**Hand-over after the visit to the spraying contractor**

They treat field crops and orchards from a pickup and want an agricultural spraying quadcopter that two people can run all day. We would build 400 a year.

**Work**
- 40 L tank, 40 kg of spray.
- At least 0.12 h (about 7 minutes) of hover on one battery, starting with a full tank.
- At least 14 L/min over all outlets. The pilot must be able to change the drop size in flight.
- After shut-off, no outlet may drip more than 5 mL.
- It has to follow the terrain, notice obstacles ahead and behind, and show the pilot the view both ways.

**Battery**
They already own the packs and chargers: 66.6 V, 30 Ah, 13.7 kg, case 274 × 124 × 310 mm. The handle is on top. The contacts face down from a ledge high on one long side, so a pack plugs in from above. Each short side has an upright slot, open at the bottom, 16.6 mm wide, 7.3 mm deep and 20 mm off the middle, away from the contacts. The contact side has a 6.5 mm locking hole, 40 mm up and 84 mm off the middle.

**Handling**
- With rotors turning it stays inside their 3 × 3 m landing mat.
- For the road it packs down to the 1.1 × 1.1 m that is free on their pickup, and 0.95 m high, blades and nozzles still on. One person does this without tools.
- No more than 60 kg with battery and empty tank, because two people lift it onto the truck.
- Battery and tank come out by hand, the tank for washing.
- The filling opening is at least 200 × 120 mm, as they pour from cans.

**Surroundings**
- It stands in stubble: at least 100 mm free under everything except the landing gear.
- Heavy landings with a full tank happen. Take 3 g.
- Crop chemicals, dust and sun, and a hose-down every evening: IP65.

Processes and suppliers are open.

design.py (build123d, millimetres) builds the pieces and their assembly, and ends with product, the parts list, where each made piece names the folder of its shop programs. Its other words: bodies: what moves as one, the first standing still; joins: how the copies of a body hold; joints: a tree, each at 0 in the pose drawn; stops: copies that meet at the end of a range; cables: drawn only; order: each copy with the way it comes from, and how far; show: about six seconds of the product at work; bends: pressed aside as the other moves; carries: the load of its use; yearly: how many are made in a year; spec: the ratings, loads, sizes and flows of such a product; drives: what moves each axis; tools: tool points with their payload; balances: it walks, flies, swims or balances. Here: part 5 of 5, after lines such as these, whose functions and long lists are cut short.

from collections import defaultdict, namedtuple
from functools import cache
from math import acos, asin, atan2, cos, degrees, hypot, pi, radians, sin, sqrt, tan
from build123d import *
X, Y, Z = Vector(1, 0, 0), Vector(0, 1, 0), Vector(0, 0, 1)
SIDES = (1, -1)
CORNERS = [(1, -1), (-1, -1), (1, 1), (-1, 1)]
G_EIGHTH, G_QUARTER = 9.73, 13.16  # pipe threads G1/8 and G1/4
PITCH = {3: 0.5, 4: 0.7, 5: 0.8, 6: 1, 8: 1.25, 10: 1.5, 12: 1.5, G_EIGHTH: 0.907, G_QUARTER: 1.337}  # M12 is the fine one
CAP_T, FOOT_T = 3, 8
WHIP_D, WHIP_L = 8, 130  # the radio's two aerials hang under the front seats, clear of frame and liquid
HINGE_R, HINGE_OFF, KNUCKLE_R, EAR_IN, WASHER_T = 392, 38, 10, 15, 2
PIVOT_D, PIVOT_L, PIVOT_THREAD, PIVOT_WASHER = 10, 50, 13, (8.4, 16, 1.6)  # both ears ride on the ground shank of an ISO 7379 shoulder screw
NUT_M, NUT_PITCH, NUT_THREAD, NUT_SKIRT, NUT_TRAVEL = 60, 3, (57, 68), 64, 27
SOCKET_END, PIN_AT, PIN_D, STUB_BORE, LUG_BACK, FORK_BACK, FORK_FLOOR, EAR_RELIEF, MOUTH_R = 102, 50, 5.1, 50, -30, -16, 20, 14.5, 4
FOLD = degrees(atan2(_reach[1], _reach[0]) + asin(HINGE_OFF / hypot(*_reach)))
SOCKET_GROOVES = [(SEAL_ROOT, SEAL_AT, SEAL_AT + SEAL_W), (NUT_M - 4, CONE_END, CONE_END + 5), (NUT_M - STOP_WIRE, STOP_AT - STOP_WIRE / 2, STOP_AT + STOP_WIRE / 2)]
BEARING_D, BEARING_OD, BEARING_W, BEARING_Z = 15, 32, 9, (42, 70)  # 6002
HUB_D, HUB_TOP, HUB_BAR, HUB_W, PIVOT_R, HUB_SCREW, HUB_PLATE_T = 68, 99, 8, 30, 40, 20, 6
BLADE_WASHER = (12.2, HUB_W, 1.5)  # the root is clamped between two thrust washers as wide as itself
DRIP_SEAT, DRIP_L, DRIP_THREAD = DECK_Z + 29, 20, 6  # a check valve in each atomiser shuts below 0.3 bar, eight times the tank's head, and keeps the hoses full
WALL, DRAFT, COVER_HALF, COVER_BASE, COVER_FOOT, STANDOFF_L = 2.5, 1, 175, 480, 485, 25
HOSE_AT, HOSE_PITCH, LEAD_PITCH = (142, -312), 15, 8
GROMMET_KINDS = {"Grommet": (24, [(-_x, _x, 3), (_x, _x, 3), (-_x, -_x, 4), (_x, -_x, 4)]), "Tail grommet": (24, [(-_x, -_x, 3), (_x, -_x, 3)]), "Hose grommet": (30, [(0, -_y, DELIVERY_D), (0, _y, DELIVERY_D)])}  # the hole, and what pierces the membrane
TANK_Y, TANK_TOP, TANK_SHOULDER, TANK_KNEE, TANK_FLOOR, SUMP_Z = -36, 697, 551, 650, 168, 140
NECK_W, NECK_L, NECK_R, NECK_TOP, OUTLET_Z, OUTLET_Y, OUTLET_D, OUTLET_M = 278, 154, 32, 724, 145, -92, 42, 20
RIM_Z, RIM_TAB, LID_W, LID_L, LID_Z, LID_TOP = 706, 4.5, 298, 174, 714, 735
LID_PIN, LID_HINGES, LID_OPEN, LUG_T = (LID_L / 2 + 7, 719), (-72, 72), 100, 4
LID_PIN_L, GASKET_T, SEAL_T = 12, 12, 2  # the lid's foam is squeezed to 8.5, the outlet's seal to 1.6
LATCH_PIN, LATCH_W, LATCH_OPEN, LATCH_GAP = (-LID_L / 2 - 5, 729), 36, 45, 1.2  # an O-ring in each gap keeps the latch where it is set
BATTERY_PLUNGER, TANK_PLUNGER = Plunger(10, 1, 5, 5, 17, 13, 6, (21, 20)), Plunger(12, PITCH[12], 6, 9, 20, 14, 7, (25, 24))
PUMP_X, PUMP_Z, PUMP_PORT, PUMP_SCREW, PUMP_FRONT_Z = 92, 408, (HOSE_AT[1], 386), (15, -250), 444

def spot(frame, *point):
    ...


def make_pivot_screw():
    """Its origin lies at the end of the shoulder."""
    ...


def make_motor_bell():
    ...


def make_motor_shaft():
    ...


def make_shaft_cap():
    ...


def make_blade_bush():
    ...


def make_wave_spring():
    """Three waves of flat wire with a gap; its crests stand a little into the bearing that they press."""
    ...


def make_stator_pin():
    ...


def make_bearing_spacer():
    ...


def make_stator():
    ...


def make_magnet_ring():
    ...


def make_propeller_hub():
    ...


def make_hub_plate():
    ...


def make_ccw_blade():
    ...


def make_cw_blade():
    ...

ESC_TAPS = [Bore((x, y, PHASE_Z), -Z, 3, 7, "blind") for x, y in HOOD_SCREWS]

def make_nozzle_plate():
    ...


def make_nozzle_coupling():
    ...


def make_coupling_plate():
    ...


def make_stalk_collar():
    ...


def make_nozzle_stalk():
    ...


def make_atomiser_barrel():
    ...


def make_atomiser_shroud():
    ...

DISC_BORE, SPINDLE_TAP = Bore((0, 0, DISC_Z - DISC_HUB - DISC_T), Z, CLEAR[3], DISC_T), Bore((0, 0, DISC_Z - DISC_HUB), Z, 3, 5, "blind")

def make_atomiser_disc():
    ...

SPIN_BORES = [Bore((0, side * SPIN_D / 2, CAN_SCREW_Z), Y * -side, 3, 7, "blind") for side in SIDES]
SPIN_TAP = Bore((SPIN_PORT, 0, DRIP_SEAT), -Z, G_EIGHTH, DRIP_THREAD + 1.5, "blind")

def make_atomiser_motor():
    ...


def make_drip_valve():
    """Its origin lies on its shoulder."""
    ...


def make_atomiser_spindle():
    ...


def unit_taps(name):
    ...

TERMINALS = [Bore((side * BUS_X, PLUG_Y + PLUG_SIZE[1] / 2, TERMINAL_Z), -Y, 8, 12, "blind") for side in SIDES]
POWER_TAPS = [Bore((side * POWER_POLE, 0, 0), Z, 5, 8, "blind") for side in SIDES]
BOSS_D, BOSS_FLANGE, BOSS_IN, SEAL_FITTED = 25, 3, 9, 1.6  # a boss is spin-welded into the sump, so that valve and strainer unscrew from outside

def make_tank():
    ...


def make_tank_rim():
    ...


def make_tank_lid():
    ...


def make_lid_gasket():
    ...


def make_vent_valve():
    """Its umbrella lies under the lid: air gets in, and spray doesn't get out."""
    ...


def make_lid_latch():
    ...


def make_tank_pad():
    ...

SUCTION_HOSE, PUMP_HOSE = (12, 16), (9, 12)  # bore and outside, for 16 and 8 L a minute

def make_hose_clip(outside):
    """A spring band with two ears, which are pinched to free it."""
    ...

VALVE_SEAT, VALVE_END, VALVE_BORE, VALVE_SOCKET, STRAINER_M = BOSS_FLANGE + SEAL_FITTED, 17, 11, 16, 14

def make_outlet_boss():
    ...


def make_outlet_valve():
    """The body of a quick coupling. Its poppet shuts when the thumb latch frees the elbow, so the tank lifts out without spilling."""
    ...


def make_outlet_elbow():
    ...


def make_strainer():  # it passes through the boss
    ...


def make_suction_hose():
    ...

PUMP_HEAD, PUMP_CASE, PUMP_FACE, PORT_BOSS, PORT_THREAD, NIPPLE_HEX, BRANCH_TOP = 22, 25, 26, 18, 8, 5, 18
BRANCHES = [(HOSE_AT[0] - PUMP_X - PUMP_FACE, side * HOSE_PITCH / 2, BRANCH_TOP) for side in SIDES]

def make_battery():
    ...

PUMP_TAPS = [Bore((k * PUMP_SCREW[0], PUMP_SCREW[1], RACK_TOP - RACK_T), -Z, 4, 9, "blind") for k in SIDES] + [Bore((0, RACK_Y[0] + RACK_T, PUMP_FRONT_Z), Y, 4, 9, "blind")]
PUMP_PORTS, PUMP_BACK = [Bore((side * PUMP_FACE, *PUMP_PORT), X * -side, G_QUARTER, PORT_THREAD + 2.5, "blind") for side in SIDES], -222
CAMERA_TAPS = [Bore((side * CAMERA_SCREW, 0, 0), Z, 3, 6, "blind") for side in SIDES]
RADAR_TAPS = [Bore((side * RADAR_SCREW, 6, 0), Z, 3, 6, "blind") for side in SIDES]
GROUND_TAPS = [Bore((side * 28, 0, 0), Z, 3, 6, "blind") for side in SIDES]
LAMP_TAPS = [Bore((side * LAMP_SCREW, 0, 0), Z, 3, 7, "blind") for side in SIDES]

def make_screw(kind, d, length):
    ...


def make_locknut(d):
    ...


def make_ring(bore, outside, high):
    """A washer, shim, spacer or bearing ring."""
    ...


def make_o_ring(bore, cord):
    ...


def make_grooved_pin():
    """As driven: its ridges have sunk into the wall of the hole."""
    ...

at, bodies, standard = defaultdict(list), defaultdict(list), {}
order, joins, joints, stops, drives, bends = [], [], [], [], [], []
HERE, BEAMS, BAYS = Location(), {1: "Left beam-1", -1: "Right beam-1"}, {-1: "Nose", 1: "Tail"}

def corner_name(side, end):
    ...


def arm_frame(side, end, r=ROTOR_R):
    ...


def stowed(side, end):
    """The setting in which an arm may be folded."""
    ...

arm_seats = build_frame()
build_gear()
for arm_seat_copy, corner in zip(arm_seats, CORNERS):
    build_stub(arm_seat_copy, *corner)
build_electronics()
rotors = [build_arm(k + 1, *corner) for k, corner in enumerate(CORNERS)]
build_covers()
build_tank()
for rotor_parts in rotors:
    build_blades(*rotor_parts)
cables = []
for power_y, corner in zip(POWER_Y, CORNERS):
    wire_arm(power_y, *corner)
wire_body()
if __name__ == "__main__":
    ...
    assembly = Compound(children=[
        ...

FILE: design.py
        *[where * make_ring(21, BEARING_OD, BEARING_W) for where in at["Bearing outer ring"]],  # Bearing outer ring
        *[where * make_ring(BEARING_D, 20.4, BEARING_W) for where in at["Bearing inner ring"]],  # Bearing inner ring
        *[where * make_bearing_spacer() for where in at["Bearing spacer"]],  # Bearing spacer
        *[where * make_wave_spring() for where in at["Wave spring"]],  # Wave spring
        *[where * make_stator_pin() for where in at["Stator pin"]],  # Stator pin
        *[where * make_stator() for where in at["Stator"]],  # Stator
        *[where * make_motor_bell() for where in at["Motor bell"]],  # Motor bell
        *[where * make_magnet_ring() for where in at["Magnet ring"]],  # Magnet ring
        *[where * make_motor_shaft() for where in at["Motor shaft"]],  # Motor shaft
        *[where * make_ring(BEARING_D + 0.1, 20.9, 1) for where in at["Bearing shim"]],  # Bearing shim
        *[where * make_shaft_cap() for where in at["Shaft cap"]],  # Shaft cap
        *[where * make_propeller_hub() for where in at["Propeller hub"]],  # Propeller hub
        *[where * make_nozzle_plate() for where in at["Nozzle plate"]],  # Nozzle plate
        *[where * make_nozzle_coupling() for where in at["Nozzle coupling"]],  # Nozzle coupling
        *[where * make_coupling_plate() for where in at["Coupling plate"]],  # Coupling plate
        *[where * make_stalk_collar() for where in at["Stalk collar"]],  # Stalk collar
        *[where * make_nozzle_stalk() for where in at["Nozzle stalk"]],  # Nozzle stalk
        *[where * make_atomiser_barrel() for where in at["Atomiser barrel"]],  # Atomiser barrel
        *[where * make_atomiser_shroud() for where in at["Atomiser shroud"]],  # Atomiser shroud
        *[where * make_atomiser_motor() for where in at["Atomiser motor"]],  # Atomiser motor
        *[where * make_atomiser_spindle() for where in at["Atomiser spindle"]],  # Atomiser spindle
        *[where * make_drip_valve() for where in at["Drip valve"]],  # Drip valve
        *[where * make_atomiser_disc() for where in at["Atomiser disc"]],  # Atomiser disc
        *[where * make_ring(10.5, 20, WASHER_T) for where in at["Friction washer"]],  # Friction washer
        *[where * make_pivot_screw() for where in at["Pivot screw"]],  # Pivot screw
        *[where * make_ring(*PIVOT_WASHER) for where in at["Pivot washer"]],  # Pivot washer
        *[where * make_tank_pad() for where in at["Tank pad"]],  # Tank pad
        *[where * make_tank() for where in at["Tank"]],  # Tank
        *[where * make_tank_rim() for where in at["Tank rim"]],  # Tank rim
        *[where * make_ring(OUTLET_M, 32, SEAL_T) for where in at["Outlet seal"]],  # Outlet seal
        *[where * make_outlet_elbow() for where in at["Outlet elbow"]],  # Outlet elbow
        *[where * make_outlet_valve() for where in at["Outlet valve"]],  # Outlet valve
        *[where * make_outlet_boss() for where in at["Outlet boss"]],  # Outlet boss
        *[where * make_strainer() for where in at["Strainer"]],  # Strainer
        *[where * make_tank_lid() for where in at["Tank lid"]],  # Tank lid
        *[where * make_lid_gasket() for where in at["Lid gasket"]],  # Lid gasket
        *[where * make_vent_valve() for where in at["Vent valve"]],  # Vent valve
        *[where * make_grooved_pin() for where in at["Grooved pin"]],  # Grooved pin
        *[where * make_lid_latch() for where in at["Lid latch"]],  # Lid latch
        *[where * make_o_ring(3, 1.5) for where in at["Latch O-ring"]],  # Latch O-ring
        *[where * make_suction_hose() for where in at["Suction hose"]],  # Suction hose
        *[where * make_hose_clip(SUCTION_HOSE[1]) for where in at["Suction hose clip"]],  # Suction hose clip
        *[where * make_battery() for where in at["Battery"]],  # Battery
        *[where * make_blade_bush() for where in at["Blade bush"]],  # Blade bush
        *[where * make_ring(*BLADE_WASHER) for where in at["Blade washer"]],  # Blade washer
        *[where * make_ccw_blade() for where in at["CCW blade"]],  # CCW blade
        *[where * make_hub_plate() for where in at["Hub plate"]],  # Hub plate
        *[where * make_cw_blade() for where in at["CW blade"]],  # CW blade
        *[where * make_screw("button", 4, 12) for where in at["Button screw M4x12"]],  # Button screw M4x12
        *[where * make_screw("cap", 6, 55) for where in at["Cap screw M6x55"]],  # Cap screw M6x55
        *[where * make_screw("button", 6, 40) for where in at["Button screw M6x40"]],  # Button screw M6x40
        *[where * make_screw("button", 3, 12) for where in at["Button screw M3x12"]],  # Button screw M3x12
        *[where * make_screw("button", 4, 10) for where in at["Button screw M4x10"]],  # Button screw M4x10
        *[where * make_screw("button", 4, 8) for where in at["Button screw M4x8"]],  # Button screw M4x8
        *[where * make_locknut(4) for where in at["Locknut M4"]],  # Locknut M4
        *[where * make_screw("button", 3, 6) for where in at["Button screw M3x6"]],  # Button screw M3x6
        *[where * make_screw("button", 4, 30) for where in at["Button screw M4x30"]],  # Button screw M4x30
        *[where * make_screw("button", 4, 40) for where in at["Button screw M4x40"]],  # Button screw M4x40
        *[where * make_screw("button", 5, 40) for where in at["Button screw M5x40"]],  # Button screw M5x40
        *[where * make_locknut(5) for where in at["Locknut M5"]],  # Locknut M5
        *[where * make_screw("button", 4, 6) for where in at["Button screw M4x6"]],  # Button screw M4x6
        *[where * make_screw("button", 3, 20) for where in at["Button screw M3x20"]],  # Button screw M3x20
        *[where * make_screw("button", 4, 20) for where in at["Button screw M4x20"]],  # Button screw M4x20
        *[where * make_screw("cap", 5, 90) for where in at["Cap screw M5x90"]],  # Cap screw M5x90
        *[where * make_screw("button", 4, 16) for where in at["Button screw M4x16"]],  # Button screw M4x16
        *[where * make_screw("button", 5, 10) for where in at["Button screw M5x10"]],  # Button screw M5x10
        *[where * make_screw("tapping", 2.9, 13) for where in at["Tapping screw 2.9x13"]],  # Tapping screw 2.9x13
        *[where * make_screw("button", 3, 8) for where in at["Button screw M3x8"]],  # Button screw M3x8
        *[where * make_screw("set", 5, 10) for where in at["Set screw M5x10"]],  # Set screw M5x10
        *[where * make_screw("button", 5, 12) for where in at["Button screw M5x12"]],  # Button screw M5x12
        *[where * make_screw("cap", 4, 20) for where in at["Cap screw M4x20"]],  # Cap screw M4x20
        *[where * make_screw("button", 3, 10) for where in at["Button screw M3x10"]],  # Button screw M3x10
        *[where * make_screw("button", 6, 16) for where in at["Button screw M6x16"]],  # Button screw M6x16
        *[where * make_screw("cap", 5, 20) for where in at["Cap screw M5x20"]],  # Cap screw M5x20
        *[where * make_screw("cap", 4, 10) for where in at["Cap screw M4x10"]],  # Cap screw M4x10
        *[where * make_screw("button", 8, 12) for where in at["Button screw M8x12"]],  # Button screw M8x12
        *[where * make_locknut(8) for where in at["Locknut M8"]],  # Locknut M8
        *[where * make_screw("button", 8, 20) for where in at["Button screw M8x20"]],  # Button screw M8x20
    ])


def made(name, material, finish, **more):
    return {name: {"folder": name.lower().replace(" ", "_"), "material": material, "finish": finish, **more}}


def bought(name, sold_as, material, finish, grams, taps=(), **more):
    threads = [{"male": False, "d": b.d, "pitch": PITCH[b.d], "from": b.at, "to": Vector(b.at) + b.along * b.depth} for b in taps]
    return {name: {"bought": sold_as, "material": material, "finish": finish, "grams": grams, **({"threads": threads} if threads else {}), **more}}


def thread(male, d, low, high, pitch=None):
    return {"male": male, "d": d, "pitch": pitch or PITCH[d], "from": [0, 0, low], "to": [0, 0, high]}


def plunger_thread(size):
    return thread(True, size.d, -size.pitch, -size.thread, size.pitch)


BAR, SHEET_ALLOY, BLACK, DARK, RED = "aluminium 6061-T6", "aluminium 5052-H32", "#1e1e20 anodised aluminium", "#222224 plastic", "#ee1018 plastic"
PLUNGER, TANK_CATCH = (f"stainless index plunger M{p.d}x{p.pitch}, pin {p.pin}, travel {p.travel}, with rest position" for p in (BATTERY_PLUNGER, TANK_PLUNGER))
CAMERA, ATOMISER = "sealed pilot camera with two lamps, 12 V 6 W", "sealed hollow-shaft atomiser motor 36 x 38, brushless, liquid-cooled, 75 V 240 W, with G1/8 inlet"
POWER_PAIR, OUTLET = "keyed, latching two-pole power connector 150 A, splash-proof, bus bar socket and crimped plug", "self-closing quick coupling with FKM seals, M20 x 1.5 body and 12 mm barbed elbow"
CONTROLLER = "brushless speed controller 18S 150 A, potted, with its sealed, latching three-pole motor plug"
pieces = {}
for _name in ("Left beam", "Right beam", "Cross member", "End ring", "Arm seat", "Rear arm seat", "Catch block", "Antenna post", "Leg socket A", "Leg socket B", "Skid", "Skid coupler", "Leg clamp", "Bar end", "Crossbar", "Radar clamp", "Hinge stub", "Support ring", "Motor clamp",
              "Motor base", "Motor bell", "Propeller hub", "Hub plate", "Controller saddle", "Stalk collar", "Nozzle stalk", "Atomiser barrel"):
    pieces |= made(_name, BAR, BLACK)
for _name in ("Front seat cap", "Rear seat cap", "Foot plate", "Front foot plate", "Skirt keeper", "Nozzle plate", "Coupling plate", "Controller plate", "Battery cradle", "Pump bracket", "Camera bracket", "Radar bracket"):
    pieces |= made(_name, SHEET_ALLOY, BLACK)
for _name in ("Nose tray", "Tail tray", "Nose panel", "Tail panel", "Terminal cover"):
    pieces |= made(_name, "ASA", DARK)
for _name in ("Beam end gasket", "Nose tray gasket", "Tail tray gasket", "Nose deck gasket", "Tail deck gasket"):
    pieces |= made(_name, "foam", "black foam")  # closed-cell EPDM sponge, adhesive on one side

for _entry in (
    made("Leg", BAR, BLACK),
    made("Arm socket", BAR, BLACK, threads=[thread(True, NUT_M, SOCKET_GROOVES[1][2], SOCKET_END, NUT_PITCH)]),
    made("Folding nut", BAR, BLACK, threads=[thread(False, NUT_M, *NUT_THREAD, NUT_PITCH)]),
    made("Bearing spacer", BAR, "aluminium"),
    made("Crush tube", BAR, "aluminium"),
    made("Motor shaft", "stainless steel 420", "stainless steel"),
    made("Shaft cap", "stainless steel 420", "stainless steel"),
    made("Blade bush", "stainless steel 420", "stainless steel"),
    made("Stow clip", "PA6-GF30", DARK),
    made("Nozzle coupling", "rubber EPDM", "black rubber"),
    made("Atomiser shroud", "PA6-GF30", DARK),
    made("Atomiser disc", "acetal (POM)", DARK),
    made("Nose canopy", "ASA", RED),
    made("Tail cover", "ASA", RED),
    made("Tank", "HDPE", "#cccccc plastic"),
    made("Tank rim", "HDPE", "#cccccc plastic"),
    made("Tank lid", "PA6", "#303032 plastic"),
    made("Lid latch", "PA12", DARK),
    made("Lid gasket", "foam", "black foam"),  # soft closed-cell EPDM sponge
    made("Clip bumper", "rubber EPDM", "black rubber"),
    made("Cable gland", "rubber EPDM", "black rubber"),
    made("Seat plug", "rubber EPDM", "black rubber"),
    made("Socket gasket", "foam", "black foam"),
    made("Tank guide", "acetal (POM)", DARK),
    made("Plus bar", "copper", "tin"),
    made("Minus bar", "copper", "tin"),
    made("Lead bush", "rubber EPDM", "black rubber"),
    made("Tank pad", "rubber EPDM", "black rubber"),
    made("Battery guide", "acetal (POM)", DARK),
    made("Distribution board", "FR4", "green"),  # conformally coated
    bought("Arm tube", "carbon fibre tube 50 x 46, cut and drilled to length", "carbon fibre", "#343436 plastic", 290),
    bought("Foot sleeve", "EPDM foam rubber sleeve 25 x 42", "foam", "#202020 rubber", 45),
    bought("Stator", "frameless outrunner motor kit 111 x 22, 60 KV, 75 V 150 A", "copper", "copper", 880),
    bought("Magnet ring", "frameless outrunner motor kit 111 x 22, 60 KV, 75 V 150 A", "steel", "#242426 paint", 340),
    bought("Speed controller", CONTROLLER, "aluminium", BLACK, 340, ESC_TAPS),
    bought("Phase plug", CONTROLLER, "PA6", "#d0a020 plastic", 25),
    bought("CCW blade", "folding propeller blade 48 in, anticlockwise", "carbon-filled nylon", "#38383a plastic", 220),
    bought("CW blade", "folding propeller blade 48 in, clockwise", "carbon-filled nylon", "#38383a plastic", 220),
    bought("Position lamp", "LED position lamp 12 V 2 W for a 50 mm tube clamp", "PC", DARK, 45),
    bought("Atomiser motor", ATOMISER, "aluminium", BLACK, 122, [*SPIN_BORES, SPIN_TAP]),
    bought("Atomiser spindle", ATOMISER, "stainless steel", "stainless steel", 25, [SPINDLE_TAP]),
    bought("Pump", "diaphragm pump 8 L/min with brushless motor and flow sensor, 48 V 90 W", "PP", DARK, 330, PUMP_TAPS + PUMP_PORTS),
    bought("Pump rotor", "diaphragm pump 8 L/min with brushless motor and flow sensor, 48 V 90 W", "steel", DARK, 70),
    bought("Suction tee", "barbed reducing tee 9 x 12 x 9", "acetal", DARK, 22),
    bought("Hose nipple", "hose nipple G1/4 with its seal, 9 mm barb", "acetal", DARK, 4, threads=[thread(True, G_QUARTER, 0, -PORT_THREAD)]),
    bought("Drip valve", "anti-drip check valve 0.3 bar with FKM seat, 8 mm push-in inlet, G1/8 outlet with its seal", "PP", DARK, 6, threads=[thread(True, G_EIGHTH, 0, -DRIP_THREAD)]),
    bought("Pump outlet", "swivel branch elbow G1/4 with its seal, two 8 mm push-in outlets", "PP", DARK, 15, threads=[thread(True, G_QUARTER, 0, 0) | {"to": [-PORT_THREAD, 0, 0]}]),
    bought("Pump hose", "polyurethane hose 9 x 12", "TPU", "#d0d0d0 rubber", 2),
    bought("Suction hose", "polyurethane hose 12 x 16", "TPU", "#d0d0d0 rubber", 32),
    bought("Pump hose clip", "spring band hose clip 12 mm", "stainless spring steel 301", "stainless steel", 2),
    bought("Suction hose clip", "spring band hose clip 16 mm", "stainless spring steel 301", "stainless steel", 2),
    *(bought(f"{_bay} rim seal", "self-adhesive closed-cell EPDM sponge strip 6 x 2, cut to length", "foam", "black foam", 1) for _bay in BAYS.values()),
    bought("Sealing washer", "sealing washer M4, 4.1 x 8 x 1, stainless with a bonded EPDM face", "stainless steel 304", "stainless steel", 0.3),
    bought("Breather", "self-adhesive vent 19 mm, oil-repellent membrane on a polyester carrier, IP67", "PET", "#d0d0d0 plastic", 0.15),
    bought("Vent valve", "umbrella valve 18 mm for a 4 mm hole", "silicone", "black rubber", 0.5),
    bought("Outlet boss", "spin-weld tank boss M20 x 1.5", "HDPE", "#cccccc plastic", 3, threads=[thread(False, OUTLET_M, BOSS_FLANGE, -BOSS_IN, 1.5)]),
    bought("Outlet valve", OUTLET, "PP", DARK, 12, threads=[thread(True, OUTLET_M, VALVE_SEAT, -BOSS_IN, 1.5), thread(False, STRAINER_M, -BOSS_IN, 8 - BOSS_IN, 1)]),
    bought("Outlet elbow", OUTLET, "PP", DARK, 8),
    bought("Strainer", "finger strainer 18 x 50, M14 x 1", "PP", "#d0d0d0 plastic", 4, threads=[thread(True, STRAINER_M, 0, 7, 1)]),
    bought("Outlet seal", "flat EPDM seal 20 x 32 x 2", "rubber EPDM", "black rubber", 1),
    bought("Battery", "lithium battery pack in a hard case, 18S 30 Ah, 66.6 V, with switch, protection and thermistor", "PC", "#4a4a4c plastic", 13700),
    bought("Catch body", PLUNGER, "stainless steel 303", "stainless steel", 10, threads=[plunger_thread(BATTERY_PLUNGER)]),
    bought("Tank catch body", TANK_CATCH, "stainless steel 303", "stainless steel", 16, threads=[plunger_thread(TANK_PLUNGER)]),
    bought("Tank catch pin", TANK_CATCH, "stainless steel pin with a pa6 knob", "black", 16),
    bought("Catch pin", PLUNGER, "stainless steel pin with a pa6 knob", "black", 10),
    bought("Battery socket", "twelve-blade battery connector 500 A, 600 A peak, anti-spark, with M8 terminals", "PA6", DARK, 210, TERMINALS),
    bought("Power socket", POWER_PAIR, "PA6", "#d0a020 plastic", 22, POWER_TAPS),
    bought("Power plug", POWER_PAIR, "PA6", "#d0a020 plastic", 20),
    bought("Flight controller", "spraying flight controller with damped IMU and barometer, 12 V 5 W", "aluminium", BLACK, 120, unit_taps("Flight controller")),
    bought("Satellite receiver", "RTK satellite receiver with compass, 12 V 2 W", "ABS", DARK, 80, unit_taps("Satellite receiver")),
    bought("Spray controller", "potted spray controller, 50-80 V 30 A, CAN, with six protected brushless drivers and two flow inputs", "aluminium", "aluminium", 190, unit_taps("Spray controller")),
    bought("Converter", "potted DC converter 60 W, 50-80 V in, 12 V out", "aluminium", "aluminium", 55, unit_taps("Converter")),
    bought("Radio antenna", "sleeve dipole antenna 2.4 GHz, M8 stud with coaxial lead", "ABS", DARK, 14, threads=[thread(True, WHIP_D, 0, -FOOT_T)]),
    bought("Radio receiver", "radio and video link receiver 12 V 4 W", "aluminium", BLACK, 50, unit_taps("Radio receiver")),
    bought("RTK antenna", "helical RTK antenna", "ABS", DARK, 25, threads=[thread(True, 10, 0, -8)]),
    bought("Camera", CAMERA, "aluminium", DARK, 100, CAMERA_TAPS),
    bought("Camera glass", CAMERA, "glass", "#e0e0e0 plastic", 2),
    bought("Obstacle radar", "obstacle radar 24 GHz, 12 V 2 W", "ABS", DARK, 90, RADAR_TAPS),
    bought("Terrain radar", "terrain radar 24 GHz, 12 V 2 W", "ABS", DARK, 55, GROUND_TAPS),
    bought("Tail lamp", "LED status lamp 12 V 1 W", "PC", "#707070 plastic", 10, LAMP_TAPS),
    bought("Standoff", "male-female hexagon standoff M4 x 25", "aluminium", "aluminium", 3, threads=[thread(True, 4, 0, -5), thread(False, 4, STANDOFF_L, STANDOFF_L - 8)]),
    bought("Bracket spacer", "aluminium spacer 4.3 x 10 x 15", "aluminium", BLACK, 3),
    *(bought(_name, f"EPDM membrane grommet for a {_hole} mm hole", "rubber EPDM", "black rubber", 3) for _name, (_hole, _) in GROMMET_KINDS.items()),
    bought("Pivot screw", "shoulder screw 10 x 50, M8, ISO 7379, stainless A4", "stainless steel 316", "stainless steel", 45, threads=[thread(True, 8, -2.8, -PIVOT_THREAD)]),
    bought("Stop ring", "round wire snap ring DIN 7993 A60, on a shaft 60, wire 3.2", "stainless spring steel 301", "stainless steel", 11),
    bought("Blade washer", "polymer thrust washer 12 x 30 x 1.5, fibre-filled, dry-running", "PA6-GF30", DARK, 1.3),
    bought("Bearing shim", "shim ring DIN 988 15 x 21 x 1, stainless", "stainless steel 304", "stainless steel", 1),
    bought("Wave spring", "bearing preload wave spring 26.5 x 31.4, 90 N at 2 high, stainless", "stainless spring steel 301", "stainless steel", 0.7, flexible=True),
    {"Stator pin": {"bought": "ISO2338 3x6", "finish": "stainless steel"}},
    bought("Grooved pin", "grooved pin 3 x 12, round head, stainless, ISO 8746", "stainless steel 304", "stainless steel", 0.8),
    {"Bearing outer ring": {"bought": "BEARING 6002"}, "Bearing inner ring": {"bought": "BEARING 6002"}},  # the 2RS C3 form, with two lip seals and 11 to 25 microns of clearance
    {"Friction washer": {"bought": "NYLON M10", "material": "PA6", "finish": DARK}, "Pivot washer": {"bought": "ISO7089 M8", "finish": "stainless steel"}},
    {"Nut O-ring": {"bought": "ORING 59x2"}, "Latch O-ring": {"bought": "ORING 3x1.5"}},
    {"Catch nut": {"bought": "ISO4035 M10x1", "finish": "stainless steel"}, "Insert": {"bought": "INSERT M3x4"}},
    standard,
):
    pieces |= _entry


def spinning(turns):
    """Rotors, pumps and atomisers at work; a disc turns the way in which its drag tightens its screw."""
    pose = {f"{corner_name(*c)} rotor": -c[0] * c[1] * 360 * turns for c in CORNERS} | {f"{corner_name(*c)} disc": -720 * turns for c in CORNERS}
    return pose | {"left pump": 360 * turns, "right pump": 360 * turns}


_stowed = {name: value for corner in CORNERS for name, value in stowed(*corner).items() if "fold" not in name}
_stowed |= {name: value + spinning(3)[name] for name, value in _stowed.items() if "rotor" in name}

product = {
    "name": "Agricultural spraying quadcopter, 40 L",
    "yearly": 400,
    "pieces": pieces,
    "bodies": dict(bodies),
    "joins": joins,
    "joints": joints,
    "stops": stops,
    "drives": drives,
    "bends": bends,
    "cables": cables,
    "order": order,
    "balances": True,
    "tools": [{"on": "Tank-1", "at": [0, TANK_Y, 440], "payload_kg": 40}],
    "carries": [{"on": ["Tank-1"], "newtons": 400}],
    "show": [
        {"move": {"latch": LATCH_OPEN}, "seconds": 0.3},
        {"move": {"lid": LID_OPEN}, "seconds": 0.6},
        {"move": {"lid": 0}, "seconds": 0.5},
        {"move": {"latch": 0}, "seconds": 0.2},
        {"move": spinning(3), "seconds": 3, "steady": True},
        {"move": _stowed, "seconds": 1},
        {"move": {f"{corner_name(side, 1)} fold": FOLD for side in SIDES}, "seconds": 1},
        {"move": {f"{corner_name(side, -1)} fold": FOLD for side in SIDES}, "seconds": 1},
    ],
    "spec": {
        "grams": 51000,
        "size": [None, None, LID_TOP],
        "volts": 66.6,
        "watts": 12000,
        "run_hours": 0.12,
        "loads": [{"on": f"Propeller hub-{k + 1}", "newtons": 432, "way": Z, "at": spot(arm_frame(*corner), 0, 0, HUB_TOP)} for k, corner in enumerate(CORNERS)],  # each rotor's peak thrust
        "ip": 65,  # held by gaskets all round both bays and the battery socket, sealing washers, membrane grommets, sealed units and waterproof plugs
        "flows": [{"of": "water", "bar": 0.1, "in": [0, TANK_Y + OUTLET_Y + 12, OUTLET_Z], "out": [side * HOSE_AT[0], HOSE_AT[1] + BRANCHES[0][1], PUMP_PORT[1] + BRANCH_TOP - 2], "bore": 4} for side in SIDES],
    },
}
